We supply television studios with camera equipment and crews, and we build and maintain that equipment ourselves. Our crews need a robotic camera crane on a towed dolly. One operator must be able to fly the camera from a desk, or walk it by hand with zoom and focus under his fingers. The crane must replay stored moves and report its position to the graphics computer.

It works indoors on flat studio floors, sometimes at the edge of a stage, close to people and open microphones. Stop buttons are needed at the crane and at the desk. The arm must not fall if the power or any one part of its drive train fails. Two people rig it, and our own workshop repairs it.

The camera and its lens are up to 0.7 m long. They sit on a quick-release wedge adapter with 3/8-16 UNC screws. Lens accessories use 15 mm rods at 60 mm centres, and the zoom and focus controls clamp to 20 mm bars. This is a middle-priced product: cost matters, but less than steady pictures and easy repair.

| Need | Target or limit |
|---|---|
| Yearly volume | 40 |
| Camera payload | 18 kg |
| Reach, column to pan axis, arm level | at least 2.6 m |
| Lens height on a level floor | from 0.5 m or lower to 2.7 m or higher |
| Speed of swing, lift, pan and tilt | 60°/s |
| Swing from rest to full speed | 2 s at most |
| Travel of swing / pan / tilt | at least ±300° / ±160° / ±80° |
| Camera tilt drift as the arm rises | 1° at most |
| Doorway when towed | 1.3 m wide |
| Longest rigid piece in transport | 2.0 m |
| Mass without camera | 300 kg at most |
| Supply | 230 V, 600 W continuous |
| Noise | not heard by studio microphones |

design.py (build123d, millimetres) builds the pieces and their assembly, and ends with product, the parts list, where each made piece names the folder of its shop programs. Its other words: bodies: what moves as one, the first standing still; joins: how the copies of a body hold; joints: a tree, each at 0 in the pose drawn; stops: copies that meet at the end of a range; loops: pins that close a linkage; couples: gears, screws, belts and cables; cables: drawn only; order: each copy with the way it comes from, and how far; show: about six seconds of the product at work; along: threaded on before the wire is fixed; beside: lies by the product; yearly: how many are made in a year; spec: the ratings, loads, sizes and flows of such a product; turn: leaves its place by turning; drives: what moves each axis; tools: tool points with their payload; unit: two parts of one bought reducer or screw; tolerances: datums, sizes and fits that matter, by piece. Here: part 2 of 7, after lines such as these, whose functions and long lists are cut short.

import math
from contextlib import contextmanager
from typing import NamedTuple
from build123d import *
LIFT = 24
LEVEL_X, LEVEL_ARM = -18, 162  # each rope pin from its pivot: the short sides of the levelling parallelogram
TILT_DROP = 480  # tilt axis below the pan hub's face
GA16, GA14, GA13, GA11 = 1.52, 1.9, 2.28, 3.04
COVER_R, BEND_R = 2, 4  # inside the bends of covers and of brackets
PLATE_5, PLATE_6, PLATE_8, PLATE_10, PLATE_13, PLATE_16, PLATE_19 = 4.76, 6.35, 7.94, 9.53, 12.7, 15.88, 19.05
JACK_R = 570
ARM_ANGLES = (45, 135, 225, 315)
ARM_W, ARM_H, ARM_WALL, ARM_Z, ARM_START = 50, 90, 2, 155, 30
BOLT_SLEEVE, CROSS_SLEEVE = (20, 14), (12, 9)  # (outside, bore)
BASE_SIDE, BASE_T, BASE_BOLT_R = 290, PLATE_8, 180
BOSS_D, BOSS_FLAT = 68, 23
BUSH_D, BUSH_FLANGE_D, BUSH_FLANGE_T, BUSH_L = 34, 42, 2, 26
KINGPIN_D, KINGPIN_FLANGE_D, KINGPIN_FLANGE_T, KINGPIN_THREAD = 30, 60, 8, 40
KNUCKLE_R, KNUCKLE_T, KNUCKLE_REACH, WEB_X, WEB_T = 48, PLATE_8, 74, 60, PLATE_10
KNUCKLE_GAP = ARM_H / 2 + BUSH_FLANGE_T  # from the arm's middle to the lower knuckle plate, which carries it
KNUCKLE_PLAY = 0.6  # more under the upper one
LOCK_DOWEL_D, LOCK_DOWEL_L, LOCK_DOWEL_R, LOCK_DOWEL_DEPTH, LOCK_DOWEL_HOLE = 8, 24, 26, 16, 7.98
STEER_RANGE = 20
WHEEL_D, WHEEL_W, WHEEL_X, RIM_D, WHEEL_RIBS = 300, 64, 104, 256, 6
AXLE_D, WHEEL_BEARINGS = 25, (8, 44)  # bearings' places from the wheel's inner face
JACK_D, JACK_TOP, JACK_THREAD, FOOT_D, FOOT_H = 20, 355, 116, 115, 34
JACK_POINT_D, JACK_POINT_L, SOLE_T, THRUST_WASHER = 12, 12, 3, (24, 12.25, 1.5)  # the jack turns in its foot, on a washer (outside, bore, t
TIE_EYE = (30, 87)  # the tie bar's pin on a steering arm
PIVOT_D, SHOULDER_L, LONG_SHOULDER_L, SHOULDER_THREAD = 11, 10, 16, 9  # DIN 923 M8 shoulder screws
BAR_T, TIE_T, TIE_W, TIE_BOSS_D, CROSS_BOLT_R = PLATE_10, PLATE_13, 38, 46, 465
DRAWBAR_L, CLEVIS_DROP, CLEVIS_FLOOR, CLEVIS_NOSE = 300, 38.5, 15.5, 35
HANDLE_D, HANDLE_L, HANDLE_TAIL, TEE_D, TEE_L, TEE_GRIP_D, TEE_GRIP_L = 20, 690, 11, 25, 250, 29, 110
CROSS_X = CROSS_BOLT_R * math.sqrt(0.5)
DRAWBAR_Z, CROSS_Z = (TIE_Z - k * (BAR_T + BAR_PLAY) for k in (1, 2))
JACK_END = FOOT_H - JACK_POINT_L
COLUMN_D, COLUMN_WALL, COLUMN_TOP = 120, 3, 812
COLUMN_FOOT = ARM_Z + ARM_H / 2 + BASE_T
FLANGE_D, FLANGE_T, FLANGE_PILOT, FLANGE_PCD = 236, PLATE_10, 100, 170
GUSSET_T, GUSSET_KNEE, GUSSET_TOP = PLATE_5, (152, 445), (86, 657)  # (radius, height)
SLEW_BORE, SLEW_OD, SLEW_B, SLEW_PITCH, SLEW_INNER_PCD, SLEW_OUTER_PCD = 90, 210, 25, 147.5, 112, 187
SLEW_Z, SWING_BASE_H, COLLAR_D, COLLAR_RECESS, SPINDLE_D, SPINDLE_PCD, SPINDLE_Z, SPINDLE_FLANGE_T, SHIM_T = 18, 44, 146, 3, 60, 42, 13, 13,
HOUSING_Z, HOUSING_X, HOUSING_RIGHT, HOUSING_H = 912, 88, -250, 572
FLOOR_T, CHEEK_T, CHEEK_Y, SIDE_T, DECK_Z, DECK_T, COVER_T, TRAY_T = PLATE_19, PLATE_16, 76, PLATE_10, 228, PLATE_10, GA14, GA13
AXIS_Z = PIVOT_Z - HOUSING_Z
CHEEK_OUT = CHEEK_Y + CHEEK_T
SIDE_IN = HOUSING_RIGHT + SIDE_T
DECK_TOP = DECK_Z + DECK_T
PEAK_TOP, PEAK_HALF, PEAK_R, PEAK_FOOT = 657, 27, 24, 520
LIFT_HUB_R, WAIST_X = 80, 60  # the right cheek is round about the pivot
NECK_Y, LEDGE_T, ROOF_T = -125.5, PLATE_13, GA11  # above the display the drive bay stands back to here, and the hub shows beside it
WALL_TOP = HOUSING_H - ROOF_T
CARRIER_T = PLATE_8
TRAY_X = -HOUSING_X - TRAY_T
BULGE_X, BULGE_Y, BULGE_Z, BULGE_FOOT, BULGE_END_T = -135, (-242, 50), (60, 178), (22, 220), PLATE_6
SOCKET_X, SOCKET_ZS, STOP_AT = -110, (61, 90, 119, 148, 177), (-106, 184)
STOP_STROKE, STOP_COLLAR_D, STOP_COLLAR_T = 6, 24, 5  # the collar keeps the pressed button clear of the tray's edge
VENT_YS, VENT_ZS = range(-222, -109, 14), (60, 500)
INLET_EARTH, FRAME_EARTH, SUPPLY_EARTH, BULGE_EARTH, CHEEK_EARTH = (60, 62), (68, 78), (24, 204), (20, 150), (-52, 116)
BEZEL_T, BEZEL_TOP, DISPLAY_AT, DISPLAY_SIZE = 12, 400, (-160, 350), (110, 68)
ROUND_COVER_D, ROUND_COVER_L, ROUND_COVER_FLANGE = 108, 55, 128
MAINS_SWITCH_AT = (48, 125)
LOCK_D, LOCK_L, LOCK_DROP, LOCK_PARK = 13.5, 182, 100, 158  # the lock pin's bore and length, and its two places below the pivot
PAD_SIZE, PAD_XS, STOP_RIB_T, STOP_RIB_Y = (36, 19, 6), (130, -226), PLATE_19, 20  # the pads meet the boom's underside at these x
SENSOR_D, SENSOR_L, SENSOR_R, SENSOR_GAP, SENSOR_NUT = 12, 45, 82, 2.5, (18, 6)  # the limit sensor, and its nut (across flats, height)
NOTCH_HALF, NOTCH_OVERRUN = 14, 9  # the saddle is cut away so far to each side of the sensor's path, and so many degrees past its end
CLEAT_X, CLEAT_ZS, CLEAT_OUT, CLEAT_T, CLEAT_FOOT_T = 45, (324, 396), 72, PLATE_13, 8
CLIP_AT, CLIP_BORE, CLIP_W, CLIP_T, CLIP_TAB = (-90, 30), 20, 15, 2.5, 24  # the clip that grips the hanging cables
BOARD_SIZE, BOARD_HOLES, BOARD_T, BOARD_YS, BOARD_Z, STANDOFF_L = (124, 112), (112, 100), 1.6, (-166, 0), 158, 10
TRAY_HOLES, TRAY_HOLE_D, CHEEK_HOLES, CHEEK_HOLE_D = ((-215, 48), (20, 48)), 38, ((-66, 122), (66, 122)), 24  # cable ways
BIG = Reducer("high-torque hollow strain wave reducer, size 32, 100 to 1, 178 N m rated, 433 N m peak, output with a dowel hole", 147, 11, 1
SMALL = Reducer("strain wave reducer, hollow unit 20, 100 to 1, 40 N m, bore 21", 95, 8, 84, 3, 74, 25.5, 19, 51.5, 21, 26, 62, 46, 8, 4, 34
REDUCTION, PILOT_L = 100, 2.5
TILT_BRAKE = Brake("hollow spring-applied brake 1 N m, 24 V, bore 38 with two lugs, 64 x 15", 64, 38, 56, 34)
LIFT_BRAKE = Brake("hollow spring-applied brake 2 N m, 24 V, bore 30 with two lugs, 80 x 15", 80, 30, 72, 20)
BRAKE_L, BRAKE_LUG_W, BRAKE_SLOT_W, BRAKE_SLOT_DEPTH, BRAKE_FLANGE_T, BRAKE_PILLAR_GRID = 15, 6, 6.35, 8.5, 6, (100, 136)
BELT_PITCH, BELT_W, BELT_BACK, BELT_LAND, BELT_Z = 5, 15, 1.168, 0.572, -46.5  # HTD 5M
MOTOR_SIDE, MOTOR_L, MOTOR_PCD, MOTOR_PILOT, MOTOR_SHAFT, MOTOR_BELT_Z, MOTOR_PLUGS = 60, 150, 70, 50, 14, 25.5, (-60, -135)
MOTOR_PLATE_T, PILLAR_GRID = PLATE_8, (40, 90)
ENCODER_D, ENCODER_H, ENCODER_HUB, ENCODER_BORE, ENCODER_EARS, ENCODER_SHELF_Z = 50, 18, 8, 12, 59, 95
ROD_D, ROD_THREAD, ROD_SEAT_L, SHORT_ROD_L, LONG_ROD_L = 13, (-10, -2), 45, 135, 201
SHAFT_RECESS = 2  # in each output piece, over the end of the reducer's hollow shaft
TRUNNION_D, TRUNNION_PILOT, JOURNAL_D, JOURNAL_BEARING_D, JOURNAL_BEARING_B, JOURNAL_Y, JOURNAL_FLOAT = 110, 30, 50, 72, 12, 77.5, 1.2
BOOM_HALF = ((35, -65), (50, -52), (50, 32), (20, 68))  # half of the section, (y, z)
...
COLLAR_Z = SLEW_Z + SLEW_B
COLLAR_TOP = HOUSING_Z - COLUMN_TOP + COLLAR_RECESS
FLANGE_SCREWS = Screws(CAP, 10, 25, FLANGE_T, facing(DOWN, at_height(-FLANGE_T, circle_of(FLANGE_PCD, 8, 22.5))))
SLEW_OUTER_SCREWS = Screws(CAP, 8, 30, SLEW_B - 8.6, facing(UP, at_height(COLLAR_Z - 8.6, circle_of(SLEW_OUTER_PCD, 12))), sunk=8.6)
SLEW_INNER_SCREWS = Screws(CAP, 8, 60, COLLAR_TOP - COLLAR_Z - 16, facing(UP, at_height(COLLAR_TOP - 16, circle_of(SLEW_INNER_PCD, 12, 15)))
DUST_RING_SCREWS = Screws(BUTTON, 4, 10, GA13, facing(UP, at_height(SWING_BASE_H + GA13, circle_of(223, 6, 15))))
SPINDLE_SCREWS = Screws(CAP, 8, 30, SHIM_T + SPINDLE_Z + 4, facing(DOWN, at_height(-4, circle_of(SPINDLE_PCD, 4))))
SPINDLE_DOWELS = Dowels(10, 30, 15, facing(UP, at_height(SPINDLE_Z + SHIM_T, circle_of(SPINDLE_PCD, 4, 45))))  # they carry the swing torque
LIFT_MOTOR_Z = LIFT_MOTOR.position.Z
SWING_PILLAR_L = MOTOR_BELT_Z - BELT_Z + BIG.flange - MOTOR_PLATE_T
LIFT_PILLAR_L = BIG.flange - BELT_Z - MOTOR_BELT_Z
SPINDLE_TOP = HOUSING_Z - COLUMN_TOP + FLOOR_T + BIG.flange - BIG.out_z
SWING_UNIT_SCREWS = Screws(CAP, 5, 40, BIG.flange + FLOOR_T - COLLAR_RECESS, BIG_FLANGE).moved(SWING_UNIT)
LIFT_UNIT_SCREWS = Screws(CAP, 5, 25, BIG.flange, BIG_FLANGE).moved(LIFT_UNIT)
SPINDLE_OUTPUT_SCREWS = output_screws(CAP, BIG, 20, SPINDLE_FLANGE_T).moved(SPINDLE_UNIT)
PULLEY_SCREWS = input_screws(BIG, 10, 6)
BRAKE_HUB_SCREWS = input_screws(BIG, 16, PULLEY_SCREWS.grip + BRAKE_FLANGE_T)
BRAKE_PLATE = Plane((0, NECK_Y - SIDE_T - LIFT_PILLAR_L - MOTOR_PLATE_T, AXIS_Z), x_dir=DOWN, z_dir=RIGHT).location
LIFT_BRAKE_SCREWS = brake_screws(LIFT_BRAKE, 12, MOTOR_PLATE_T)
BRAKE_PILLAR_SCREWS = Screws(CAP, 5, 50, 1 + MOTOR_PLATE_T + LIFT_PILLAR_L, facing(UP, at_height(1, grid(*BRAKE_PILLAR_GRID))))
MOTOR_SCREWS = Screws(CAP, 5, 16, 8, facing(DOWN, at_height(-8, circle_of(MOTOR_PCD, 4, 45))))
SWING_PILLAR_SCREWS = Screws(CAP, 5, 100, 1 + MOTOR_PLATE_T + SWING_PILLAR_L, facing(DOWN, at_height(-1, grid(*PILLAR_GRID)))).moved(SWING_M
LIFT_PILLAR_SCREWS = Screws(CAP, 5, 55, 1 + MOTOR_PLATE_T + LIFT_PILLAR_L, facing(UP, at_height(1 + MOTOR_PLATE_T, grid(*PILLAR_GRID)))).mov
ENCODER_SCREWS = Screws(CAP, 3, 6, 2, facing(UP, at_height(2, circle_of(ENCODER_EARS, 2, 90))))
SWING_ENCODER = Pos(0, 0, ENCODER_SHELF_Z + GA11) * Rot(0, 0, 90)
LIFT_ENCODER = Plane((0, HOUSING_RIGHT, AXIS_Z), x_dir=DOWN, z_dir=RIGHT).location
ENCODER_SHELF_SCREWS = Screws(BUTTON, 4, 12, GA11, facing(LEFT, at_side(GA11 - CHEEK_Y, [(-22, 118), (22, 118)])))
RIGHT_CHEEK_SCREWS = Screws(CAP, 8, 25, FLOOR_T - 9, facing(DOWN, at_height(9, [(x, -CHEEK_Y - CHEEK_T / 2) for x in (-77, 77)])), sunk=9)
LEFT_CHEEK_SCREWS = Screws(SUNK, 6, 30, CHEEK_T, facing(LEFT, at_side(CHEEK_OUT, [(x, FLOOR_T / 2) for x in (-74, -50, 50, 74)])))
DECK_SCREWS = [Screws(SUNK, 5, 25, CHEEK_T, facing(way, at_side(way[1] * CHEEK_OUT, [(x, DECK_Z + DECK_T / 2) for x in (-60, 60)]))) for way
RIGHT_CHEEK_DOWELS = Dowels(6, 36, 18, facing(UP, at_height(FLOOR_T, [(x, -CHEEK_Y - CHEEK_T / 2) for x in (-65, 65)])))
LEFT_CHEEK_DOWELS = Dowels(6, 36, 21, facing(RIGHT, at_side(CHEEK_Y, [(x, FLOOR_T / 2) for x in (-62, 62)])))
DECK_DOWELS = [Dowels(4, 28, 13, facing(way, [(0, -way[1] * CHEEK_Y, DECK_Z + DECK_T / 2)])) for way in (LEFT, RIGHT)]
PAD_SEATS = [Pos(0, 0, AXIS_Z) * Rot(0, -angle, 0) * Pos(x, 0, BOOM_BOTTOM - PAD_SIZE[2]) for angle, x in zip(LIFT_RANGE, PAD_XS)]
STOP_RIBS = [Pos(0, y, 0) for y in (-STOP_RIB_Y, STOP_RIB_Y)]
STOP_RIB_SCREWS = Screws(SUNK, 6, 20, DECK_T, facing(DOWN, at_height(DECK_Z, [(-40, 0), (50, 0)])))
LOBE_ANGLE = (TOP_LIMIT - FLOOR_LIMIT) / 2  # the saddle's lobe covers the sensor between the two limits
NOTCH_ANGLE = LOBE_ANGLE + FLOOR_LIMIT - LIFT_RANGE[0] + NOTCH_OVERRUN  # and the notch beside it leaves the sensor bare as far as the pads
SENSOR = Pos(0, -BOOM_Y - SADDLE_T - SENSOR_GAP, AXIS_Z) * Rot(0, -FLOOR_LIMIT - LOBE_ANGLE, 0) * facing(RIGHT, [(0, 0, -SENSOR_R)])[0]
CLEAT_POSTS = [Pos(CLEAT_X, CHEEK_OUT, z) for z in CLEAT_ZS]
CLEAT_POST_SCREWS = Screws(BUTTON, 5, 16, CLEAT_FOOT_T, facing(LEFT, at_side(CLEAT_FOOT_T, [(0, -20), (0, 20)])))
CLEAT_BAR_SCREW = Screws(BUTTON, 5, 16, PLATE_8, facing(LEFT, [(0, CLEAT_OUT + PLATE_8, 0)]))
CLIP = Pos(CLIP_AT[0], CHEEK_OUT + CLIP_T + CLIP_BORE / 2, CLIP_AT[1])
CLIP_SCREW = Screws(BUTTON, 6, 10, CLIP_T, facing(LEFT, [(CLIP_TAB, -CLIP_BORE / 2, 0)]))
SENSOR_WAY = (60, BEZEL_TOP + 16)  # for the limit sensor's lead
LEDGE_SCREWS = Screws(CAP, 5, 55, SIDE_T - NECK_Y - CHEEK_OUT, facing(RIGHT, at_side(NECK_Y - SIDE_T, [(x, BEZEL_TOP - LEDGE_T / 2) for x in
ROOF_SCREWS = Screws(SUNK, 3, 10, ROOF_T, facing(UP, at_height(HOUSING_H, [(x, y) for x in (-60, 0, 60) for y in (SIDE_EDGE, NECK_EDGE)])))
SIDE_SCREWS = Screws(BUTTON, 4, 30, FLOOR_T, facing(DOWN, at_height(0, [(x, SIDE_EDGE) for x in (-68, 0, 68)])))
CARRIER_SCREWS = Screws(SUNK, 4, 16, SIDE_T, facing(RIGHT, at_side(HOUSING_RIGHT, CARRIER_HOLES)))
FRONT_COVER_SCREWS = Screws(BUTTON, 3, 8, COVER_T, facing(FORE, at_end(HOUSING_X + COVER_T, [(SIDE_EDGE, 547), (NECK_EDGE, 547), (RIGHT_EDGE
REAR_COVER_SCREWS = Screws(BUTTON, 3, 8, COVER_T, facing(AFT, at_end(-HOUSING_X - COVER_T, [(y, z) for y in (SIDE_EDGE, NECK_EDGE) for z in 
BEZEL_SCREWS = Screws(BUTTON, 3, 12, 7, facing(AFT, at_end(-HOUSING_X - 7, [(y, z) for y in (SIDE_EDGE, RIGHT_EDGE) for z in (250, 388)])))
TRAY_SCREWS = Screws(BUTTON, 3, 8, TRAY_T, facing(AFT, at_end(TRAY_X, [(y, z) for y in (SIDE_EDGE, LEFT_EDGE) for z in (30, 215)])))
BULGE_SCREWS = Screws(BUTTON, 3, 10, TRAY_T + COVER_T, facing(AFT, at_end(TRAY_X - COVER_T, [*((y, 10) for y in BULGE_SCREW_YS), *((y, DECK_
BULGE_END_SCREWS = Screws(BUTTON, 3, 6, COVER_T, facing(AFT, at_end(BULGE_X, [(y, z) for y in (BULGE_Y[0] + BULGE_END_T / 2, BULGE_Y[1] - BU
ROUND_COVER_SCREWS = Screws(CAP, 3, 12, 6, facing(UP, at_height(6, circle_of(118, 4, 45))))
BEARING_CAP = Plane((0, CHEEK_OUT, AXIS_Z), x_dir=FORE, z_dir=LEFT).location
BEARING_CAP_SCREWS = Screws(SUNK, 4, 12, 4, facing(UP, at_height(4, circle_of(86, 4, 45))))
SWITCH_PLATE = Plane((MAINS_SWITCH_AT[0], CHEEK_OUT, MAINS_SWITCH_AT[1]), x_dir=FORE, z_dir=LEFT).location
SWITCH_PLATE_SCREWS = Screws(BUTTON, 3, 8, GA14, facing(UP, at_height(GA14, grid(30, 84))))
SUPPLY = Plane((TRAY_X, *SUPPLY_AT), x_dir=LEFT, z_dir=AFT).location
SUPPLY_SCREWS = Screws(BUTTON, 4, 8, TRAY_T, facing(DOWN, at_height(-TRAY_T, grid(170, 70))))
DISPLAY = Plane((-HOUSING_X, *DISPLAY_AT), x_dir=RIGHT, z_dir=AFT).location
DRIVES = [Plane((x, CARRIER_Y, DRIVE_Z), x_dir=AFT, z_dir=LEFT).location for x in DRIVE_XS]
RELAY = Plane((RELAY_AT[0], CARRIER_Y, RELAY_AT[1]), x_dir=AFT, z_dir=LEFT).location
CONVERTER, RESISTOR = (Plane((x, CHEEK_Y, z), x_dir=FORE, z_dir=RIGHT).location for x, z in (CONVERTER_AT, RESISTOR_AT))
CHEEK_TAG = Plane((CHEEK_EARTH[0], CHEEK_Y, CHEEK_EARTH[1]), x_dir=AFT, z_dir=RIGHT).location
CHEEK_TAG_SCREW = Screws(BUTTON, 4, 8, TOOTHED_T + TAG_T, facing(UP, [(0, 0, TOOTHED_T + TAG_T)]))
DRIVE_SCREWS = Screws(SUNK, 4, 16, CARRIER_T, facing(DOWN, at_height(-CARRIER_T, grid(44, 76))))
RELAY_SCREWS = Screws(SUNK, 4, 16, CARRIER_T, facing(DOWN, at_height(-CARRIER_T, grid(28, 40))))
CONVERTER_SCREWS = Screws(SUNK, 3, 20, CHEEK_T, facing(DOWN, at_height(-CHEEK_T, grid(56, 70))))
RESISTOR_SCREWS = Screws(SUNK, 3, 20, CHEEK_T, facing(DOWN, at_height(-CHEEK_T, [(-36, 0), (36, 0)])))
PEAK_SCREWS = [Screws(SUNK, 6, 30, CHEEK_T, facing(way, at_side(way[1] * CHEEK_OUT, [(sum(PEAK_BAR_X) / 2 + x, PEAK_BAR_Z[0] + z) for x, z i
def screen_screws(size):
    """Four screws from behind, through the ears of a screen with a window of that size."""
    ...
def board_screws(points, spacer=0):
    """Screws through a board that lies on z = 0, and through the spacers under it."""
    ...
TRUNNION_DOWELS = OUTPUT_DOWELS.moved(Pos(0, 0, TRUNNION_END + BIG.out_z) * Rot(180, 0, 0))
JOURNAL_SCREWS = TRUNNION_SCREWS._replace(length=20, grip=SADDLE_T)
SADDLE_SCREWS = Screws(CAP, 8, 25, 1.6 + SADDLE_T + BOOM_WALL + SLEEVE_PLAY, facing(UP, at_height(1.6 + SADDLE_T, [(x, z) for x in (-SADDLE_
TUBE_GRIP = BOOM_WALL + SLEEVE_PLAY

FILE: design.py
LEVER_SCREW = Screws(CAP, 8, 25, ARM_LUG[0] + ARM_SLIT / 2, facing(AFT, [(-ARM_LUG[0], LEVER_Y, 0)]))
ROD_BLOCK = Plane((BOX_ROD_X, 0, BOOM_TOP), x_dir=FORE, z_dir=RIGHT).location
ROD_BLOCK_SCREWS = Screws(CAP, 6, 25, 14 + TUBE_GRIP, facing(LEFT, at_side(14, [(-30, 0), (30, 0)])))
RAIL_SCREWS = Screws(SUNK, 6, 40, RAIL_H + TUBE_GRIP, facing(UP, at_height(BOOM_TOP + RAIL_H, [(RAIL_X[0] + 10, 0), (-444, 0), (RAIL_X[1] - 10, 0)])))
RAIL_CLAMP_SCREW = Screws(CAP, 8, 25, (RAIL_CLAMP_SIZE[1] - RAIL_T) / 2, facing(RIGHT, [(0, -RAIL_CLAMP_SIZE[1] / 2, 0)]))
BARREL = Pos(BOX_ROD_X, BOX_Y, BOX_ROD_Z) * Rot(0, LIFT - BOX_TILT, 0) * Plane((0, 0, 0), x_dir=DOWN, z_dir=RIGHT).location
BOX = Pos(BOX_ROD_X, BOX_Y, BOX_ROD_Z) * Rot(0, LIFT - BOX_TILT, 0) * Plane((-BOX_D / 2, 0, -BARREL_FLAT - BOX_H / 2), x_dir=RIGHT, z_dir=AFT).location
BARREL_SCREWS = Screws(CAP, 5, 35, BARREL_FLAT + 10, facing(AFT, [(-10, 0, z) for z in (2, 30)]), sunk=12)
BARREL_END_SCREW = Screws(BUTTON, 6, 10, WASHER[6][2], facing(UP, [(0, 0, BARREL_L / 2 - 2 + WASHER[6][2])]))
BOX_BACK_SCREWS = Screws(BUTTON, 3, 8, COVER_T, facing(DOWN, at_height(-BOX_D - COVER_T, grid(BOX_W - BOX_WALL, BOX_H - 40))))
BOX_SCREEN_PLACE = Pos(*BOX_SCREEN_AT, -BOX_FACE)
BOX_BOARD = Pos(*BOX_BOARD_AT, -BOX_FACE - BOX_SPACER) * Rot(180, 0, 0)  # its parts look to the back
BOX_BOARD_SCREWS = board_screws([(x - BOX_BOARD_AT[0], BOX_BOARD_AT[1] - y) for x, y in BOX_BOARD_HOLES], BOX_SPACER)
MONITOR_BRACKET = Pos(MONITOR_AT[0], BOOM_Y, MONITOR_AT[1]) * Rot(0, LIFT, 0)
MONITOR_SCREWS = Screws(BUTTON, 6, 14, GA11 + TUBE_GRIP, facing(LEFT, at_side(GA11, [(0, -20), (0, -44)])))
MONITOR_YOKE = Pos(0, MONITOR_Y - BOOM_Y, 0)  # on the bracket
MONITOR_YOKE_SCREWS = Screws(BUTTON, 5, 8, GA11, facing(UP, at_height(GA11, [(0, -20), (0, 20)])))

# Nose and head
BEAM_SCREWS = [Screws(SUNK, 6, 16, NOSE_T, facing(way, at_side(way[1] * (NOSE_Y + NOSE_T), grid(58, 22, ((BEAM_START + NOSE_END) / 2, BEAM_Z + BEAM_H / 2))))) for way in (RIGHT, LEFT)]
NOSE_PIN_SCREWS = [Screws(SUNK, 8, 20, NOSE_T, facing(way, [(LEVEL_X, way[1] * (NOSE_Y + NOSE_T), LEVEL_ARM)])) for way in (RIGHT, LEFT)]
HOOD_SCREWS = Screws(BUTTON, 3, 8, GA16, facing(UP, at_height(NOSE_TOP + GA16, [(x, s * y) for s in (-1, 1) for x, y in ((8, NOSE_Y + NOSE_T / 2), (140, NOSE_Y + NOSE_T / 2), (280, NOSE_Y - BEAM_WALL / 2), (405, NOSE_Y - BEAM_WALL))])))
TIP_SHAFT_SCREW = Screws(SUNK, 8, 20, 5.3, facing(UP, [(0, 0, 5)]))
OUTPUT_HOLES = circle_of(OUTPUT_PCD, 4, 45)
PAN_SCREWS = Screws(CAP, 6, 20, PAN_FLOOR, facing(UP, at_height(OUTPUT_Z + PAN_FLOOR, OUTPUT_HOLES)))
TILT_SCREWS = Screws(CAP, 6, 20, UPRIGHT_T + 1.6, facing(UP, at_height(OUTPUT_Z + UPRIGHT_T + 1.6, OUTPUT_HOLES)))
SMALL_UNIT_SCREWS = Screws(CAP, 3, 16, SMALL.flange, facing(UP, at_height(SMALL.flange, circle_of(SMALL.pcd, 12))))
SMALL_OUTPUT_SCREWS = output_screws(CAP, SMALL, 12, 7, sunk=5)
ROTOR_SCREWS = input_screws(SMALL, 8, 4)
CAN_SCREWS = Screws(CAP, 4, 55, -HUB_T - CAN_END, facing(DOWN, at_height(CAN_END, circle_of(CAN_PCD, 4, 45))))
TILT_BRAKE_AT, TILT_BRAKE_SCREWS = Pos(0, 0, CAN_END + CAN_FLOOR), brake_screws(TILT_BRAKE, 10, CAN_FLOOR)
CAP_SCREWS = Screws(BUTTON, 3, 6, 2, [*facing(LEFT, [(0, CAN_D / 2, CAN_STEP - 5)]), *facing(RIGHT, [(0, -CAN_D / 2, CAN_STEP - 5)])])
HEAD_ENCODER = Pos(0, 0, CAN_END) * Rot(180, 0, 0)
YOKE_OUT = HUB_TAIL_W / 2 + YOKE_SIDE_T
YOKE_SCREWS = [Screws(SUNK, 8, 20, YOKE_SIDE_T, facing(way, at_side(way[1] * YOKE_OUT, [(x, sum(YOKE_Z) / 2) for x in (72, 98)]))) for way in (RIGHT, LEFT)]
LEG_Y = -TILT_Y + YOKE_Z[0]  # the leg's outer face
COVER_XS = (-YOKE_OUT + YOKE_SIDE_T / 2, YOKE_OUT - YOKE_SIDE_T / 2)
OUTER_COVER_SCREWS = Screws(BUTTON, 3, 6, GA16, [*facing(UP, [(x, y, YOKE_Z[1] + GA16) for x in COVER_XS for y in (-85, -175)]), *facing(RIGHT, [(x, LEG_Y - GA16, z) for x in COVER_XS for z in (-145, 85 - TILT_DROP)])])
INNER_COVER_SCREWS = Screws(BUTTON, 3, 6, GA16, [*facing(DOWN, [(x, -85, YOKE_Z[0] - GA16) for x in COVER_XS]), *facing(LEFT, [(x, YOKE_Z[1] - TILT_Y + GA16, z) for x in COVER_XS for z in (-145, 85 - TILT_DROP)])])
LENS_BOARD = Plane((0, LEG_Y - GA16 + 8, LENS_BOARD_Z), x_dir=AFT, z_dir=LEFT).location
LEG_MIDDLE = sum(YOKE_Z) / 2 - TILT_Y
LOOM_ARM_SCREWS = Screws(BUTTON, 5, 16, LOOM_ARM_T, facing(AFT, at_end(-YOKE_OUT - LOOM_ARM_T, [(LEG_MIDDLE, LOOM_ARM_Z + z) for z in (-15, 15)])))
ARM_CLIP, LEG_CLIP = (Plane((x - CLIP_T - CLIP_BORE / 2, y - CLIP_TAB, z), x_dir=LEFT, z_dir=UP).location for x, y, z in ((-YOKE_OUT - LOOM_ARM_T, LEG_MIDDLE - LOOM_ARM_L, LOOM_ARM_Z), (-YOKE_OUT, LEG_MIDDLE, LEG_CLIP_Z)))
HEAD_DRIVES = [Plane((0, LEG_Y, z), x_dir=AFT, z_dir=LEFT).location for z in HEAD_DRIVE_ZS]
HEAD_DRIVE_SCREWS = Screws(BUTTON, 3, 6, GA16, facing(DOWN, at_height(-GA16, [(-26, 0), (26, 0)])))
SHELF_SCREWS = Screws(BUTTON, 5, 25, UPRIGHT_T, facing(RIGHT, at_side(UPRIGHT_Y, [(x, SHELF_T / 2 - UPRIGHT_Z) for x in (-42, -14, 14, 42)])))
RIB_SCREWS = Screws(SUNK, 5, 20, UPRIGHT_T, facing(RIGHT, [(0, UPRIGHT_Y, PLATE_Z + 36)]))
RIB_FOOT_SCREWS = Screws(SUNK, 5, 25, SHELF_T, facing(DOWN, [(0, UPRIGHT_Y + UPRIGHT_T + 44, -UPRIGHT_Z)]))
PLATE_SCREWS = Screws(CAP, 6, 22, SHELF_T + 1.6, facing(DOWN, at_height(-UPRIGHT_Z - 1.6, grid(30, 52))))
LENS_BLOCK_SCREWS = Screws(SUNK, 5, 20, CAMERA_PLATE_T, facing(UP, at_height(CAMERA_Z, [(LENS_BLOCK_X, y) for y in (-11, 11)])))

# Console
CONSOLE_FLOOR = -CONSOLE_T - CONSOLE_DEPTH
CONSOLE_END_SCREWS = Screws(SUNK, 4, 20, CONSOLE_T, facing(UP, at_height(0, [(x, 38) for x in (-CONSOLE_END_X, CONSOLE_END_X)])))
CONSOLE_PAD_SCREWS = Screws(SUNK, 4, 20, CONSOLE_T - 1, facing(UP, at_height(-1, [(x, -160) for x in (-CONSOLE_END_X, CONSOLE_END_X)])))
CONSOLE_POSTS = [(-CONSOLE_POST[0], CONSOLE_POST[1]), CONSOLE_POST]
CONSOLE_POST_SCREWS = Screws(SUNK, 4, 20, CONSOLE_T, facing(UP, at_height(0, CONSOLE_POSTS)))
CONSOLE_TRAY_SCREWS = Screws(BUTTON, 4, 10, COVER_T, facing(DOWN, at_height(CONSOLE_FLOOR - COVER_T, [(x, y) for x in (-CONSOLE_END_X, CONSOLE_END_X) for y in (-150, 26)])))
CONSOLE_FOOT_SCREWS = CONSOLE_TRAY_SCREWS._replace(places=facing(DOWN, at_height(CONSOLE_FLOOR - COVER_T, CONSOLE_POSTS)))
JOYSTICKS = [Pos(s * JOYSTICK_AT[0], JOYSTICK_AT[1], 0) for s in (-1, 1)]
JOYSTICK_SCREWS = Screws(BUTTON, 3, 10, 3, facing(UP, at_height(3, grid(46, 46))))
CONSOLE_BOARD = Pos(*CONSOLE_BOARD_AT, -CONSOLE_T - CONSOLE_SPACER) * Rot(180, 0, 0)  # its parts look down
CONSOLE_BOARD_SCREWS = board_screws(CONSOLE_BOARD_HOLES, CONSOLE_SPACER)
CONSOLE_SOCKET_AT = (0, CONSOLE_Y[1] + COVER_T, -39)


# ---------------------------------------------------------------- dolly and column


def make_base_plate():
    with BuildPart() as plate:
        extrude(window((BASE_SIDE, BASE_SIDE), radius=14), BASE_T, UP)
        holes(CLEARANCE[12], BASE_T, UP, at_height(0, circle_of(2 * BASE_BOLT_R, 4, ARM_ANGLES[0])))
        holes(100, BASE_T, UP, [(0, 0, 0)])  # vents the column
    return plate.part


def make_rear_arm():
    with BuildPart() as arm:
        extrude(window((ARM_W, ARM_H), radius=2 * ARM_WALL, plane=across(ARM_START)), JACK_R - BOSS_FLAT - ARM_START, FORE)
        extrude(window((ARM_W - 2 * ARM_WALL, ARM_H - 2 * ARM_WALL), radius=ARM_WALL, plane=across(ARM_START)), JACK_R, FORE, mode=CUT)
        holes(BOLT_SLEEVE[0] + 0.5, ARM_H, UP, [(BASE_BOLT_R, 0, -ARM_H / 2)])
    return arm.part


def make_front_arm():
    with BuildPart() as arm:
        add(make_rear_arm())
        holes(CROSS_SLEEVE[0] + 0.5, ARM_H, UP, [(CROSS_BOLT_R, 0, -ARM_H / 2)])
    return arm.part


def tube(d, bore, length):
    with BuildPart() as piece:
        Cylinder(d / 2, length, align=STANDING)
        Cylinder(bore / 2, length, align=STANDING, mode=CUT)
    return piece.part


def make_bolt_sleeve():
    return tube(*BOLT_SLEEVE, ARM_H)  # keeps the bolt from crushing the arm


def make_cross_bolt_sleeve():
    return tube(*CROSS_SLEEVE, ARM_H)


def make_kingpin_boss():
    with BuildPart() as boss:
        revolve(turned((BUSH_D, -ARM_H / 2, 0.5), (BOSS_D, -ARM_H / 2), (BOSS_D, ARM_H / 2), (BUSH_D, ARM_H / 2, 0.5)), Axis.Z)
        block(-BOSS_D, -BOSS_FLAT, -BOSS_D, BOSS_D, -ARM_H, ARM_H, CUT)  # the arm is welded to this flat
        holes(LOCK_DOWEL_HOLE, LOCK_DOWEL_DEPTH, UP, [(LOCK_DOWEL_R, 0, -ARM_H / 2)])
    return boss.part


def knuckle_outline():
    return outline([(-KNUCKLE_R, -KNUCKLE_R, KNUCKLE_R - 1), (KNUCKLE_REACH, -KNUCKLE_R, 4), (KNUCKLE_REACH, KNUCKLE_R, 4), (-KNUCKLE_R, KNUCKLE_R, KNUCKLE_R - 1)])


def make_knuckle_top():
    with BuildPart() as plate:
        extrude(knuckle_outline(), KNUCKLE_T, UP)
        holes(KINGPIN_D, KNUCKLE_T, UP, [(0, 0, 0)])
    return plate.part


def make_knuckle_bottom():
    with BuildPart() as plate:
        add(make_knuckle_top())
        tapped(KINGPIN_SCREWS, through=KNUCKLE_T)
        holes(LOCK_DOWEL_D + 0.2, KNUCKLE_T, UP, at_height(0, [polar(LOCK_DOWEL_R, a) for a in (-45, 45)]))  # the dowel locks a rear wheel
    return plate.part


def make_steering_arm():
    x, y = TIE_EYE
    with BuildPart() as plate:
        extrude(outline([(-KNUCKLE_R, -KNUCKLE_R, KNUCKLE_R - 1), (KNUCKLE_REACH, -KNUCKLE_R, 4), (KNUCKLE_REACH, KNUCKLE_R, 4), (x + 18, KNUCKLE_R, 8), (x + 18, y + 18, 17), (x - 18, y + 18, 17), (x - 18, KNUCKLE_R, 8), (-KNUCKLE_R, KNUCKLE_R, KNUCKLE_R - 1)]), KNUCKLE_T, UP)
        holes(KINGPIN_D, KNUCKLE_T, UP, [(0, 0, 0)])
        tapped(KINGPIN_SCREWS, through=KNUCKLE_T)
        holes(8, KNUCKLE_T, UP, [(x, y, 0)])
        with BuildSketch():  # the dowel in this slot stops the steering
            SlotArc(CenterArc((0, 0), LOCK_DOWEL_R, 45 - STEER_RANGE + 0.2, 2 * STEER_RANGE - 0.4, mode=Mode.PRIVATE), LOCK_DOWEL_D + 0.2)
        extrude(amount=KNUCKLE_T, mode=CUT)
    return plate.part


def make_knuckle_web():
    with BuildPart() as web:
        extrude(window((84, 2 * KNUCKLE_GAP + KNUCKLE_PLAY), (0, KNUCKLE_PLAY / 2), plane=across(WEB_X)), WEB_T, FORE)
        holes(AXLE_D + 0.3, WEB_T, FORE, [(WEB_X, 0, WHEEL_D / 2 - ARM_Z)])
    return web.part


def make_stub_axle():
    root, shoulder = WEB_X + WEB_T - WHEEL_X, WHEEL_BEARINGS[0]
    with BuildPart() as axle:
        revolve(turned((0, root - WEB_T), (AXLE_D, root - WEB_T, 1), (AXLE_D, root), (31, root), (31, shoulder), (AXLE_D, shoulder), (AXLE_D, AXLE_END, 0.8), (0, AXLE_END)), Axis.Z)
        tapped(WHEEL_CAP_SCREWS)
    return axle.part


def make_bearing_spacer():
    return tube(31, 26, WHEEL_BEARINGS[1] - WHEEL_BEARINGS[0] - 12)


def make_wheel_cap():
    z = AXLE_END + 0.5
    with BuildPart() as cap:
        revolve(turned((0, z), (31, z), (31, z + 1.5), (44, z + 1.5), (44, z + 5, 0.8), (0, z + 5)), Axis.Z)
        clearance(WHEEL_CAP_SCREWS)
    return cap.part


def make_kingpin():
    top = 2 * (KNUCKLE_GAP + KNUCKLE_T) + KNUCKLE_PLAY + 1
    with BuildPart() as pin:
        revolve(turned((JACK_D, -KINGPIN_FLANGE_T), (KINGPIN_FLANGE_D, -KINGPIN_FLANGE_T, 0.5), (KINGPIN_FLANGE_D, 0), (KINGPIN_D - 0.04, 0), (KINGPIN_D - 0.04, top, 1), (JACK_D + 1, top), (JACK_D + 1, KINGPIN_THREAD - KINGPIN_FLANGE_T), (JACK_D, KINGPIN_THREAD - KINGPIN_FLANGE_T)), Axis.Z)
        clearance(KINGPIN_SCREWS)
    return pin.part


def make_jack_screw():
    with BuildPart() as screw:
        revolve(turned((0, JACK_END), (JACK_POINT_D, JACK_END, 0.5), (JACK_POINT_D, FOOT_H), (JACK_D, FOOT_H, 1.5), (JACK_D, JACK_TOP, 1), (0, JACK_TOP)), Axis.Z)
        tapped(FOOT_THREAD)
        holes(8.5, JACK_D, FORE, [(-JACK_D / 2, 0, JACK_TOP - 14)])  # for a tommy bar
    return screw.part


def make_jack_foot():
    """It stands still while the jack turns, and hangs on the head of a shoulder screw when the jack is raised."""
    top, bore, ledge = FOOT_H - THRUST_WASHER[2], JACK_POINT_D + 0.5, JACK_END - SHOULDER_L + 0.5
    with BuildPart() as foot:
        revolve(turned((18, SOLE_T), (FOOT_D, SOLE_T, 0.5), (FOOT_D, SOLE_T + 4), (32, 20), (32, top, 1), (bore, top, 0.4), (bore, ledge), (18, ledge)), Axis.Z)
    return foot.part


def make_jack_sole():
    return tube(FOOT_D - 3, 20, SOLE_T)  # grips the floor against the swing drive's reaction


def make_cross_bar():
    with BuildPart() as bar:
        extrude(slot((0, -CROSS_X), (0, CROSS_X), 34), BAR_T, UP)
        holes(CLEARANCE[8], BAR_T, UP, [(0, -CROSS_X, 0), (0, CROSS_X, 0)])
        holes(8, BAR_T, UP, [(0, 0, 0)])
    return bar.part


def make_cross_bar_spacer():
    return tube(20, 10, ARM_Z - ARM_H / 2 - CROSS_Z - BAR_T)

def make_tie_bar():
    with BuildPart() as bar:
        extrude(slot((0, -TIE_Y), (0, TIE_Y), TIE_W), TIE_T, UP)
        pegs(TIE_BOSS_D, TIE_T, UP, [(0, 0, 0)])  # makes up for the hole where the drawbar hangs
        holes(PIVOT_D + 0.2, TIE_T, UP, [(0, -TIE_Y, 0), (0, TIE_Y, 0)])
        holes(8, TIE_T, UP, [(0, 0, 0)])
    return bar.part


def make_drawbar():
    with BuildPart() as bar:
        extrude(panel(-24, DRAWBAR_L + CLEVIS_NOSE, -22, 22, 10), BAR_T, UP)
        holes(PIVOT_D + 0.25, BAR_T, UP, [(0, 0, 0)])
        extrude(slot((TIE_X - CROSS_X - 5, 0), (TIE_X - CROSS_X + 1, 0), PIVOT_D + 0.25), BAR_T, UP, mode=CUT)
        clearance(CLEVIS_SCREWS.moved(Pos(DRAWBAR_L, 0, BAR_T + CLEVIS_DROP)))
    return bar.part


def make_clevis():
    with BuildPart() as clevis:
        extrude(panel(-20, CLEVIS_NOSE, -20, 20, 3, level(-CLEVIS_DROP)), CLEVIS_DROP + 14, UP)
        block(-30, CLEVIS_NOSE + 10, -HANDLE_D / 2 - 0.3, HANDLE_D / 2 + 0.3, -CLEVIS_FLOOR, 20, CUT)
        holes(8.3, 40, LEFT, [(0, -20, 0)])
        tapped(CLEVIS_SCREWS)
    return clevis.part


def make_tow_handle():
    with BuildPart() as shaft:
        pegs(HANDLE_D, HANDLE_TAIL + HANDLE_L - 4, FORE, [(-HANDLE_TAIL, 0, 0)])
        holes(8.3, HANDLE_D, LEFT, [(0, -HANDLE_D / 2, 0)])
    return shaft.part


def make_tow_handle_tee():
    with BuildPart() as tee:
        pegs(TEE_D, TEE_L, LEFT, [(0, -TEE_L / 2, 0)])
        holes(TEE_D - 4, TEE_L, LEFT, [(0, -TEE_L / 2, 0)])
        holes(HANDLE_D, TEE_D, AFT, [(0, 0, 0)])
    return tee.part


def make_column():
    return tube(COLUMN_D, COLUMN_D - 2 * COLUMN_WALL, COLUMN_TOP - FLANGE_T - COLUMN_FOOT)


def make_column_flange():
    with BuildPart() as flange:
        pegs(FLANGE_D, FLANGE_T, DOWN, [(0, 0, 0)])
        holes(FLANGE_PILOT + 0.4, FLANGE_T, DOWN, [(0, 0, 0)])
        clearance(FLANGE_SCREWS)
    return flange.part


def make_column_gusset():
    r = COLUMN_D / 2
    with BuildPart() as gusset:
        extrude(outline([(r, COLUMN_FOOT), (GUSSET_KNEE[0], COLUMN_FOOT), (*GUSSET_KNEE, 30), (*GUSSET_TOP, 8), (r, GUSSET_TOP[1])], side(-GUSSET_T / 2)), GUSSET_T, LEFT)
    return gusset.part


def make_flange_gusset():
    r = COLUMN_D / 2
    with BuildPart() as gusset:
        extrude(outline([(r, 0), (r, -62), (r + 8, -62), (r + 48, -8), (r + 48, 0)], side(-GUSSET_T / 2)), GUSSET_T, LEFT)
    return gusset.part


# ---------------------------------------------------------------- swing joint


def make_swing_base():
    with BuildPart() as base:
        revolve(turned((20, -4), (FLANGE_PILOT, -4, 1), (FLANGE_PILOT, 0), (FLANGE_D, 0, 1), (FLANGE_D, SWING_BASE_H, 0.5), (SLEW_OD, SWING_BASE_H, 1), (SLEW_OD, SLEW_Z),
                       (154, SLEW_Z), (154, SLEW_Z - 2), (SPINDLE_D + 1, SLEW_Z - 2, 0.5), (SPINDLE_D + 1, SPINDLE_Z), (20, SPINDLE_Z)), Axis.Z)
        tapped(FLANGE_SCREWS, SLEW_OUTER_SCREWS, through=SLEW_Z)
        tapped(DUST_RING_SCREWS)
        clearance(SPINDLE_SCREWS)
        sliding_holes(SPINDLE_DOWELS)
    return base.part


def make_dust_ring():
    with BuildPart() as ring:
        pegs(FLANGE_D, GA13, UP, [(0, 0, SWING_BASE_H)])
        holes(COLLAR_D + 2, GA13, UP, [(0, 0, SWING_BASE_H)])
        clearance(DUST_RING_SCREWS)
    return ring.part


def make_swing_collar():
    with BuildPart() as collar:
        revolve(turned((80, COLLAR_Z - 5), (SLEW_BORE - 0.03, COLLAR_Z - 5, 0.8), (SLEW_BORE - 0.03, COLLAR_Z), (COLLAR_D - 0.05, COLLAR_Z, 0.5), (COLLAR_D - 0.05, COLLAR_TOP, 0.8), (92, COLLAR_TOP, 0.5), (92, COLLAR_TOP - 24), (80, COLLAR_TOP - 24)), Axis.Z)
        clearance(SLEW_INNER_SCREWS)
        tapped(SWING_UNIT_SCREWS.moved(Pos(0, 0, HOUSING_Z - COLUMN_TOP)))
    return collar.part


def rod_thread(place):
    """The tapped hole for an encoder rod, under a place that looks along the rod."""
    return Screws(CAP, 8, 10, 0, [place])


def make_swing_spindle():
    floor, pilot, rim = SPINDLE_TOP - SHAFT_RECESS, BIG.recess - 0.03, SPINDLE_TOP + PILOT_L
    with BuildPart() as spindle:
        revolve(turned((0, SPINDLE_Z + SHIM_T), (SPINDLE_D, SPINDLE_Z + SHIM_T, 0.8), (SPINDLE_D, SPINDLE_TOP - SPINDLE_FLANGE_T), (86, SPINDLE_TOP - SPINDLE_FLANGE_T, 0.5), (86, SPINDLE_TOP, 0.5),
                       (pilot, SPINDLE_TOP), (pilot, rim, 0.5), (BIG.shaft + 4, rim), (BIG.shaft + 4, floor), (0, floor)), Axis.Z)
        clearance(SPINDLE_OUTPUT_SCREWS)
        tapped(SPINDLE_SCREWS, rod_thread(Pos(0, 0, floor)))
        tight_holes(SPINDLE_DOWELS)
    return spindle.part


def encoder_rod(length):
    """Carries the output's angle through the reducer's hollow shaft to the encoder"""
    with BuildPart() as rod:
        revolve(turned((0, ROD_THREAD[0]), (8, ROD_THREAD[0], 0.8), (8, ROD_THREAD[1]), (6.2, ROD_THREAD[1]), (6.2, 0), (ROD_D, 0), (ROD_D, length - ROD_SEAT_L), (ENCODER_BORE - 0.03, length - ROD_SEAT_L), (ENCODER_BORE - 0.03, length, 0.5), (0, length)), Axis.Z)
        holes(3.2, ROD_D, LEFT, [(0, -ROD_D / 2, length - 11)])  # for a pin, to screw it in, and out when a belt is changed
    return rod.part


def make_short_encoder_rod():
    return encoder_rod(SHORT_ROD_L)


def make_long_encoder_rod():
    return encoder_rod(LONG_ROD_L)


def shelf_line():
    return [(-CHEEK_Y, 128), (-CHEEK_Y, ENCODER_SHELF_Z), (32, ENCODER_SHELF_Z)]


def make_encoder_shelf():
    with BuildPart() as shelf:
        extrude(strip(shelf_line(), GA11, BEND_R, across(-38)), 76, FORE)
        holes(20, GA11, UP, [(0, 0, ENCODER_SHELF_Z)])
        clearance(ENCODER_SHELF_SCREWS)
        tapped(ENCODER_SCREWS.moved(SWING_ENCODER), through=GA11)
    return shelf.part


def make_motor_plate():
    with BuildPart() as plate:
        extrude(window((72, 112), radius=6), MOTOR_PLATE_T, UP)
        holes(MOTOR_PILOT + 0.3, MOTOR_PLATE_T, UP, [(0, 0, 0)])
        tapped(MOTOR_SCREWS, through=MOTOR_PLATE_T)
        for x, y in grid(*PILLAR_GRID):  # slots, to tighten the belt
            extrude(slot((x - 4, y), (x + 4, y), 6), MOTOR_PLATE_T, UP, mode=CUT)
    return plate.part


def make_long_pillar():
    return tube(14, 6, SWING_PILLAR_L)


def make_short_pillar():
    return tube(14, 6, LIFT_PILLAR_L)


def make_brake_plate():
    """Carries the brake that holds the boom on the reducer's side of the belt"""
    with BuildPart() as plate:
        extrude(window([span + 20 for span in BRAKE_PILLAR_GRID], radius=10), MOTOR_PLATE_T, DOWN)
        holes(LIFT_BRAKE.bore + 4, MOTOR_PLATE_T, DOWN, [(0, 0, 0)])
        clearance(LIFT_BRAKE_SCREWS, BRAKE_PILLAR_SCREWS)
    return plate.part


def brake_slots(brake, end):
    block(-brake.bore, brake.bore, -BRAKE_SLOT_W / 2, BRAKE_SLOT_W / 2, end, end + BRAKE_SLOT_DEPTH, CUT)


def make_brake_hub():
    face, end, pilot, neck = BIG.in_z - PULLEY_SCREWS.grip, BELT_Z - MOTOR_BELT_Z - BRAKE_L, BIG.bore - 0.03, LIFT_BRAKE.bore - 0.2
    with BuildPart() as hub:
        revolve(turned((LIFT_BRAKE.hub_bore, face + PILOT_L), (pilot, face + PILOT_L, 0.5), (pilot, face), (56, face, 0.5), (56, face - BRAKE_FLANGE_T, 0.5), (neck, face - BRAKE_FLANGE_T), (neck, end, 0.8), (LIFT_BRAKE.hub_bore, end)), Axis.Z)
        brake_slots(LIFT_BRAKE, end)
        clearance(BRAKE_HUB_SCREWS)
    return hub.part


# ---------------------------------------------------------------- housing


def make_housing_floor():
    with BuildPart() as floor:
        extrude(panel(-HOUSING_X, HOUSING_X, HOUSING_RIGHT, CHEEK_Y), FLOOR_T, UP)
        seat(BIG.body, FLOOR_T, DOWN, (0, 0, FLOOR_T))
        holes(COLLAR_D, COLLAR_RECESS, UP, [(0, 0, 0)])
        clearance(SWING_UNIT_SCREWS, RIGHT_CHEEK_SCREWS, SIDE_SCREWS)
        tapped(SWING_PILLAR_SCREWS, through=FLOOR_T)
        tapped(LEFT_CHEEK_SCREWS, FRONT_COVER_SCREWS, BULGE_SCREWS)
        sliding_holes(RIGHT_CHEEK_DOWELS)
        tight_holes(LEFT_CHEEK_DOWELS)
    return floor.part


def peak_outline(*shoulder):
    """A cheek's top: from its front shoulder over the peak that carries the cross bar."""
    return mirrored([*shoulder, (PEAK_HALF, PEAK_TOP, PEAK_R)])


def make_right_cheek():
    top = peak_outline((HOUSING_X, BEZEL_TOP), (WAIST_X, BEZEL_TOP, 10), (WAIST_X, AXIS_Z), (LIFT_HUB_R - 6, AXIS_Z + 28))
    with BuildPart() as cheek:
        extrude(outline([(-HOUSING_X, FLOOR_T), (-58, FLOOR_T), (-58, 96, 10), (58, 96, 10), (58, FLOOR_T), (HOUSING_X, FLOOR_T), *top], side(-CHEEK_OUT)), CHEEK_T, LEFT)
        pegs(2 * LIFT_HUB_R, CHEEK_T, LEFT, [(0, -CHEEK_OUT, AXIS_Z)])
        extrude(panel(-35, 35, LIFT_MOTOR_Z - 37, LIFT_MOTOR_Z + 44, 6, side(-CHEEK_OUT)), CHEEK_T, LEFT, mode=CUT)  # the elevation motor lies in this
        holes(CHEEK_HOLE_D, CHEEK_T, LEFT, at_side(-CHEEK_OUT, CHEEK_HOLES))
        seat(BIG.body, CHEEK_T, LEFT, (0, -CHEEK_OUT, AXIS_Z))
        holes(LOCK_D, CHEEK_T, LEFT, [(0, -CHEEK_OUT, AXIS_Z - drop) for drop in (LOCK_DROP, LOCK_PARK)])
        holes(SENSOR_D, SENSOR_L, RIGHT, [SENSOR.position])
        tapped(LIFT_UNIT_SCREWS, LIFT_PILLAR_SCREWS, LEDGE_SCREWS, ENCODER_SHELF_SCREWS, through=CHEEK_T)
        tapped(RIGHT_CHEEK_SCREWS, FRONT_COVER_SCREWS, BEZEL_SCREWS, BULGE_SCREWS)
        clearance(DECK_SCREWS[0], PEAK_SCREWS[0])
        tight_holes(RIGHT_CHEEK_DOWELS)
        sliding_holes(DECK_DOWELS[0])
    return cheek.part


def make_left_cheek():
    with BuildPart() as cheek:
        extrude(outline([(-HOUSING_X, 0), (HOUSING_X, 0), *peak_outline((HOUSING_X, PEAK_FOOT))], side(CHEEK_Y)), CHEEK_T, LEFT)
        extrude(window((36, 60), MAINS_SWITCH_AT, 5, side(CHEEK_Y)), CHEEK_T, LEFT, mode=CUT)
        seat(JOURNAL_BEARING_D, CHEEK_T, RIGHT, (0, CHEEK_OUT, AXIS_Z))
        holes(16, CHEEK_T, LEFT, [(0, CHEEK_Y, AXIS_Z - drop) for drop in (LOCK_DROP, LOCK_PARK)])
        tapped(BEARING_CAP_SCREWS.moved(BEARING_CAP), SWITCH_PLATE_SCREWS.moved(SWITCH_PLATE), CHEEK_TAG_SCREW.moved(CHEEK_TAG), FRONT_COVER_SCREWS, TRAY_SCREWS)
        tapped(CLIP_SCREW.moved(CLIP), *(CLEAT_POST_SCREWS.moved(place) for place in CLEAT_POSTS))
        clearance(LEFT_CHEEK_SCREWS, DECK_SCREWS[1], PEAK_SCREWS[1], CONVERTER_SCREWS.moved(CONVERTER), RESISTOR_SCREWS.moved(RESISTOR))
        sliding_holes(LEFT_CHEEK_DOWELS, DECK_DOWELS[1])
    return cheek.part


def make_side_plate():
    with BuildPart() as plate:
        extrude(panel(-HOUSING_X, HOUSING_X, FLOOR_T, WALL_TOP, plane=side(HOUSING_RIGHT)), SIDE_T, LEFT)
        holes(20, SIDE_T, LEFT, [(0, HOUSING_RIGHT, AXIS_Z)])
        holes(12, SIDE_T, LEFT, [(0, HOUSING_RIGHT, AXIS_Z - 40)])  # the encoder's cable
        tapped(ENCODER_SCREWS.moved(LIFT_ENCODER), ROUND_COVER_SCREWS.moved(LIFT_ENCODER), through=SIDE_T)
        tapped(FRONT_COVER_SCREWS, REAR_COVER_SCREWS, BEZEL_SCREWS, TRAY_SCREWS, SIDE_SCREWS, ROOF_SCREWS)
        clearance(CARRIER_SCREWS)
    return plate.part


def make_drive_carrier():
    """Takes both boom drives and the safety relay, and spreads their heat into the side plate"""
    with BuildPart() as plate:
        extrude(outline([(-12, 168, 4), (84, 168, 4), (84, 410, 4), (-77, 410, 4), (-77, 270, 4), (-12, 270, 6)], side(SIDE_IN)), CARRIER_T, LEFT)
        tapped(CARRIER_SCREWS, through=CARRIER_T)
        clearance(RELAY_SCREWS.moved(RELAY), *(DRIVE_SCREWS.moved(place) for place in DRIVES))
    return plate.part


def make_bay_wall():
    """Closes the belt's bay round the lift reducer, and carries the brake."""
    with BuildPart() as wall:
        extrude(panel(-HOUSING_X, HOUSING_X, BEZEL_TOP - LEDGE_T, WALL_TOP, plane=side(NECK_Y)), SIDE_T, RIGHT)
        seat(BIG.body + 0.1, SIDE_T, RIGHT, (0, NECK_Y, AXIS_Z))
        holes(12, SIDE_T, RIGHT, at_side(NECK_Y, [SENSOR_WAY]))
        tapped(BRAKE_PILLAR_SCREWS.moved(BRAKE_PLATE), through=SIDE_T)
        tapped(FRONT_COVER_SCREWS, REAR_COVER_SCREWS, ROOF_SCREWS)
        clearance(LEDGE_SCREWS)
    return wall.part


def make_bay_ledge():
    with BuildPart() as ledge:
        extrude(panel(-HOUSING_X, HOUSING_X, NECK_Y, -CHEEK_OUT, plane=level(BEZEL_TOP)), LEDGE_T, DOWN)
        clearance(LEDGE_SCREWS)
    return ledge.part


def make_deck():
    with BuildPart() as deck:
        extrude(panel(-HOUSING_X, HOUSING_X, -CHEEK_Y, CHEEK_Y, plane=level(DECK_Z)), DECK_T, UP)
        tapped(*DECK_SCREWS, BULGE_SCREWS)
        clearance(*(STOP_RIB_SCREWS.moved(place) for place in STOP_RIBS))
        tight_holes(*DECK_DOWELS)
    return deck.part


def make_roof():
    with BuildPart() as roof:
        extrude(panel(-HOUSING_X, HOUSING_X, HOUSING_RIGHT, NECK_Y, 1, level(HOUSING_H)), ROOF_T, DOWN)
        clearance(ROOF_SCREWS)
    return roof.part


def make_stop_rib():
    """Its two slopes lie flat under the boom at the ends of the lift"""
    half = PAD_SIZE[0] / 2 + 2
    toe, peak, shoulder, heel = ((p.X, p.Z) for place in PAD_SEATS for p in ((place * Pos(x, 0, 0)).position for x in (half, -half)))
    with BuildPart() as rib:
        extrude(outline([(heel[0], DECK_TOP), (toe[0], DECK_TOP), toe, peak, (-5, shoulder[1], 10), shoulder, heel], side(-STOP_RIB_T / 2)), STOP_RIB_T, LEFT)
        tapped(STOP_RIB_SCREWS)
    return rib.part


def make_stop_pad():
    with BuildPart() as pad:
        extrude(window(PAD_SIZE[:2], radius=3), PAD_SIZE[2], UP)
    return pad.part


def make_cleat_post():
    with BuildPart() as post:
        half = [(27, 0), (27, CLEAT_FOOT_T, 2), (11, CLEAT_FOOT_T, 3), (11, CLEAT_OUT)]
        extrude(outline([(y, z, *radius) for z, y, *radius in mirrored(half)], across(-CLEAT_T / 2)), CLEAT_T, FORE)
        clearance(CLEAT_POST_SCREWS)
        tapped(CLEAT_BAR_SCREW)
    return post.part


def make_cleat_bar():
    """Spare cable is hung behind it."""
    with BuildPart() as bar:
        extrude(slot((CLEAT_X, CLEAT_ZS[0] - 10), (CLEAT_X, CLEAT_ZS[1] + 10), 14, side(CHEEK_OUT + CLEAT_OUT)), PLATE_8, LEFT)
        clearance(*(CLEAT_BAR_SCREW.moved(place) for place in CLEAT_POSTS))
    return bar.part


def make_front_cover():
    with BuildPart() as cover:
        extrude(outline([(HOUSING_RIGHT, 0, 2), (CHEEK_OUT, 0, 2), (CHEEK_OUT, DECK_TOP, 2), (-CHEEK_Y, DECK_TOP, 2), (-CHEEK_Y, BEZEL_TOP, 2), (NECK_Y, BEZEL_TOP, 2), (NECK_Y, HOUSING_H, 2), (HOUSING_RIGHT, HOUSING_H, 2)], across(HOUSING_X)), COVER_T, FORE)
        clearance(FRONT_COVER_SCREWS)
        with BuildSketch(across(HOUSING_X)):  # vents
            with Locations(*((y, z) for y in VENT_YS for z in VENT_ZS if z < BEZEL_TOP or y < NECK_Y - 2 * SIDE_T)):
                SlotOverall(40, 4, rotation=90)
        extrude(amount=COVER_T, mode=CUT)
    return cover.part


def make_rear_cover():
    with BuildPart() as cover:
        extrude(panel(HOUSING_RIGHT, NECK_Y, BEZEL_TOP + 0.5, HOUSING_H, 2, across(-HOUSING_X)), COVER_T, AFT)
        clearance(REAR_COVER_SCREWS)
    return cover.part


def make_display_bezel():
    with BuildPart() as bezel:
        extrude(panel(HOUSING_RIGHT, -CHEEK_Y, DECK_TOP + 0.5, BEZEL_TOP, 2, across(-HOUSING_X)), 7, AFT)
        for z0, z1 in ((292, BEZEL_TOP - 4), (262, 284)):  # the raised frame, and the name bar under it
            extrude(panel(HOUSING_RIGHT + 16, -CHEEK_Y - 16, z0, z1, 4, across(-HOUSING_X)), BEZEL_T, AFT)
        extrude(window(DISPLAY_SIZE, DISPLAY_AT, 4, across(-HOUSING_X)), BEZEL_T, AFT, mode=CUT)
        clearance(BEZEL_SCREWS)
        tapped(screen_screws(DISPLAY_SIZE).moved(DISPLAY))
    return bezel.part


def make_electronics_tray():
    with BuildPart() as tray:
        extrude(panel(HOUSING_RIGHT, CHEEK_OUT, 0, DECK_TOP, 2, across(-HOUSING_X)), TRAY_T, AFT)
        holes(TRAY_HOLE_D, TRAY_T, FORE, at_end(TRAY_X, TRAY_HOLES))
        holes(4.2, TRAY_T, FORE, at_end(TRAY_X, [point for y in BOARD_YS for point in grid(*BOARD_HOLES, (y, BOARD_Z))]))
        holes(4, TRAY_T, FORE, at_end(TRAY_X, [INLET_EARTH, FRAME_EARTH, SUPPLY_EARTH]))
        clearance(TRAY_SCREWS, BULGE_SCREWS, SUPPLY_SCREWS.moved(SUPPLY))
    return tray.part


def bulge_line():
    flat = TRAY_X - COVER_T
    return [(flat, DECK_TOP), (flat, BULGE_FOOT[1]), (BULGE_X, BULGE_Z[1]), (BULGE_X, BULGE_Z[0]), (flat, BULGE_FOOT[0]), (flat, 0)]


def make_bulge_cover():
    with BuildPart() as cover:
        extrude(strip(bulge_line(), COVER_T, COVER_R, side(BULGE_Y[0])), BULGE_Y[1] - BULGE_Y[0], LEFT)
        clearance(BULGE_SCREWS, BULGE_END_SCREWS)
        holes(4, COVER_T, FORE, at_end(BULGE_X, [BULGE_EARTH]))
    return cover.part


def bulge_end(y):
    inner = shifted(bulge_line(), COVER_T, closed=False)
    with BuildPart() as end:
        extrude(outline([(*inner[1], 1), (*inner[2], 2), (*inner[3], 2), (*inner[4], 1)], side(y)), BULGE_END_T, LEFT)
        tapped(BULGE_END_SCREWS)
    return end.part


def make_stop_button_plate():
    with BuildPart() as end:
        add(bulge_end(BULGE_Y[0]))
        holes(PANEL_THREAD, BULGE_END_T, LEFT, at_side(BULGE_Y[0], [STOP_AT]))
    return end.part


def make_stop_collar():
    return tube(STOP_COLLAR_D, PANEL_THREAD + 0.5, STOP_COLLAR_T)


def make_socket_plate():
    with BuildPart() as end:
        add(bulge_end(BULGE_Y[1] - BULGE_END_T))
        holes(PANEL_THREAD, BULGE_END_T, RIGHT, [(SOCKET_X, BULGE_Y[1], z) for z in SOCKET_ZS])
    return end.part


def make_switch_plate():
    with BuildPart() as plate:
        extrude(window((44, 98), radius=4), GA14, UP)
        extrude(window((22.2, 30.2)), GA14, UP, mode=CUT)
        clearance(SWITCH_PLATE_SCREWS)
    return plate.part


def make_round_cover():
    with BuildPart() as cover:
        revolve(turned((ROUND_COVER_D - 8, 0, 0.5), (ROUND_COVER_FLANGE, 0), (ROUND_COVER_FLANGE, 6, 1), (ROUND_COVER_D, 6), (ROUND_COVER_D, ROUND_COVER_L, 2), (0, ROUND_COVER_L), (0, ROUND_COVER_L - 10), (ROUND_COVER_D - 8, ROUND_COVER_L - 10)), Axis.Z)
        clearance(ROUND_COVER_SCREWS)
    return cover.part


def make_bearing_cap():
    with BuildPart() as cap:
        spigot = JOURNAL_Y + JOURNAL_BEARING_B + JOURNAL_FLOAT - CHEEK_OUT  # the outer ring floats, to suit the boom's width
        revolve(turned((0, 0), (66, 0), (66, spigot), (JOURNAL_BEARING_D - 0.1, spigot, 0.3), (JOURNAL_BEARING_D - 0.1, 0), (100, 0), (100, 4, 1), (0, 4)), Axis.Z)
        clearance(BEARING_CAP_SCREWS)
    return cap.part


def make_lock_pin():
    """Goes through both saddles from cheek to cheek, and holds the boom level while the camera is off"""
    with BuildPart() as pin:
        revolve(turned((0, -LOCK_L), (LOCK_D - 0.1, -LOCK_L, 1.5), (LOCK_D - 0.1, -CHEEK_T), (16, -CHEEK_T, 1), (16, -4), (13, -4), (13, 0), (30, 0, 0.5), (30, 26, 2), (0, 26)), Axis.Z)
    return pin.part

# ---------------------------------------------------------------- elevation joint and boom


def make_saddle_plate():
    low, high = BOOM_HALF[1][1], BOOM_HALF[2][1]
    flank = [(*polar(SENSOR_R + s * NOTCH_HALF, LOBE_ANGLE - 90), 5) for s in (1, -1)]
    notch = [(*polar(SENSOR_R - NOTCH_HALF, NOTCH_ANGLE - 90), 12), (-low * math.tan(math.radians(NOTCH_ANGLE)), low, 12)]
    with BuildPart() as plate:
        extrude(outline(mirrored([(20, -LOCK_DROP - 18, 16), *flank, *notch, (SADDLE_X, low, 8), (SADDLE_X, high, 8), (48, high, 12), (26, 55, 24)])), SADDLE_T, UP)
        holes(TRUNNION_PILOT, SADDLE_T, UP, [(0, 0, 0)])
        holes(LOCK_D + 0.5, SADDLE_T, UP, [(0, -LOCK_DROP, 0)])
        clearance(JOURNAL_SCREWS, SADDLE_SCREWS)
        sliding_holes(TRUNNION_DOWELS)
    return plate.part
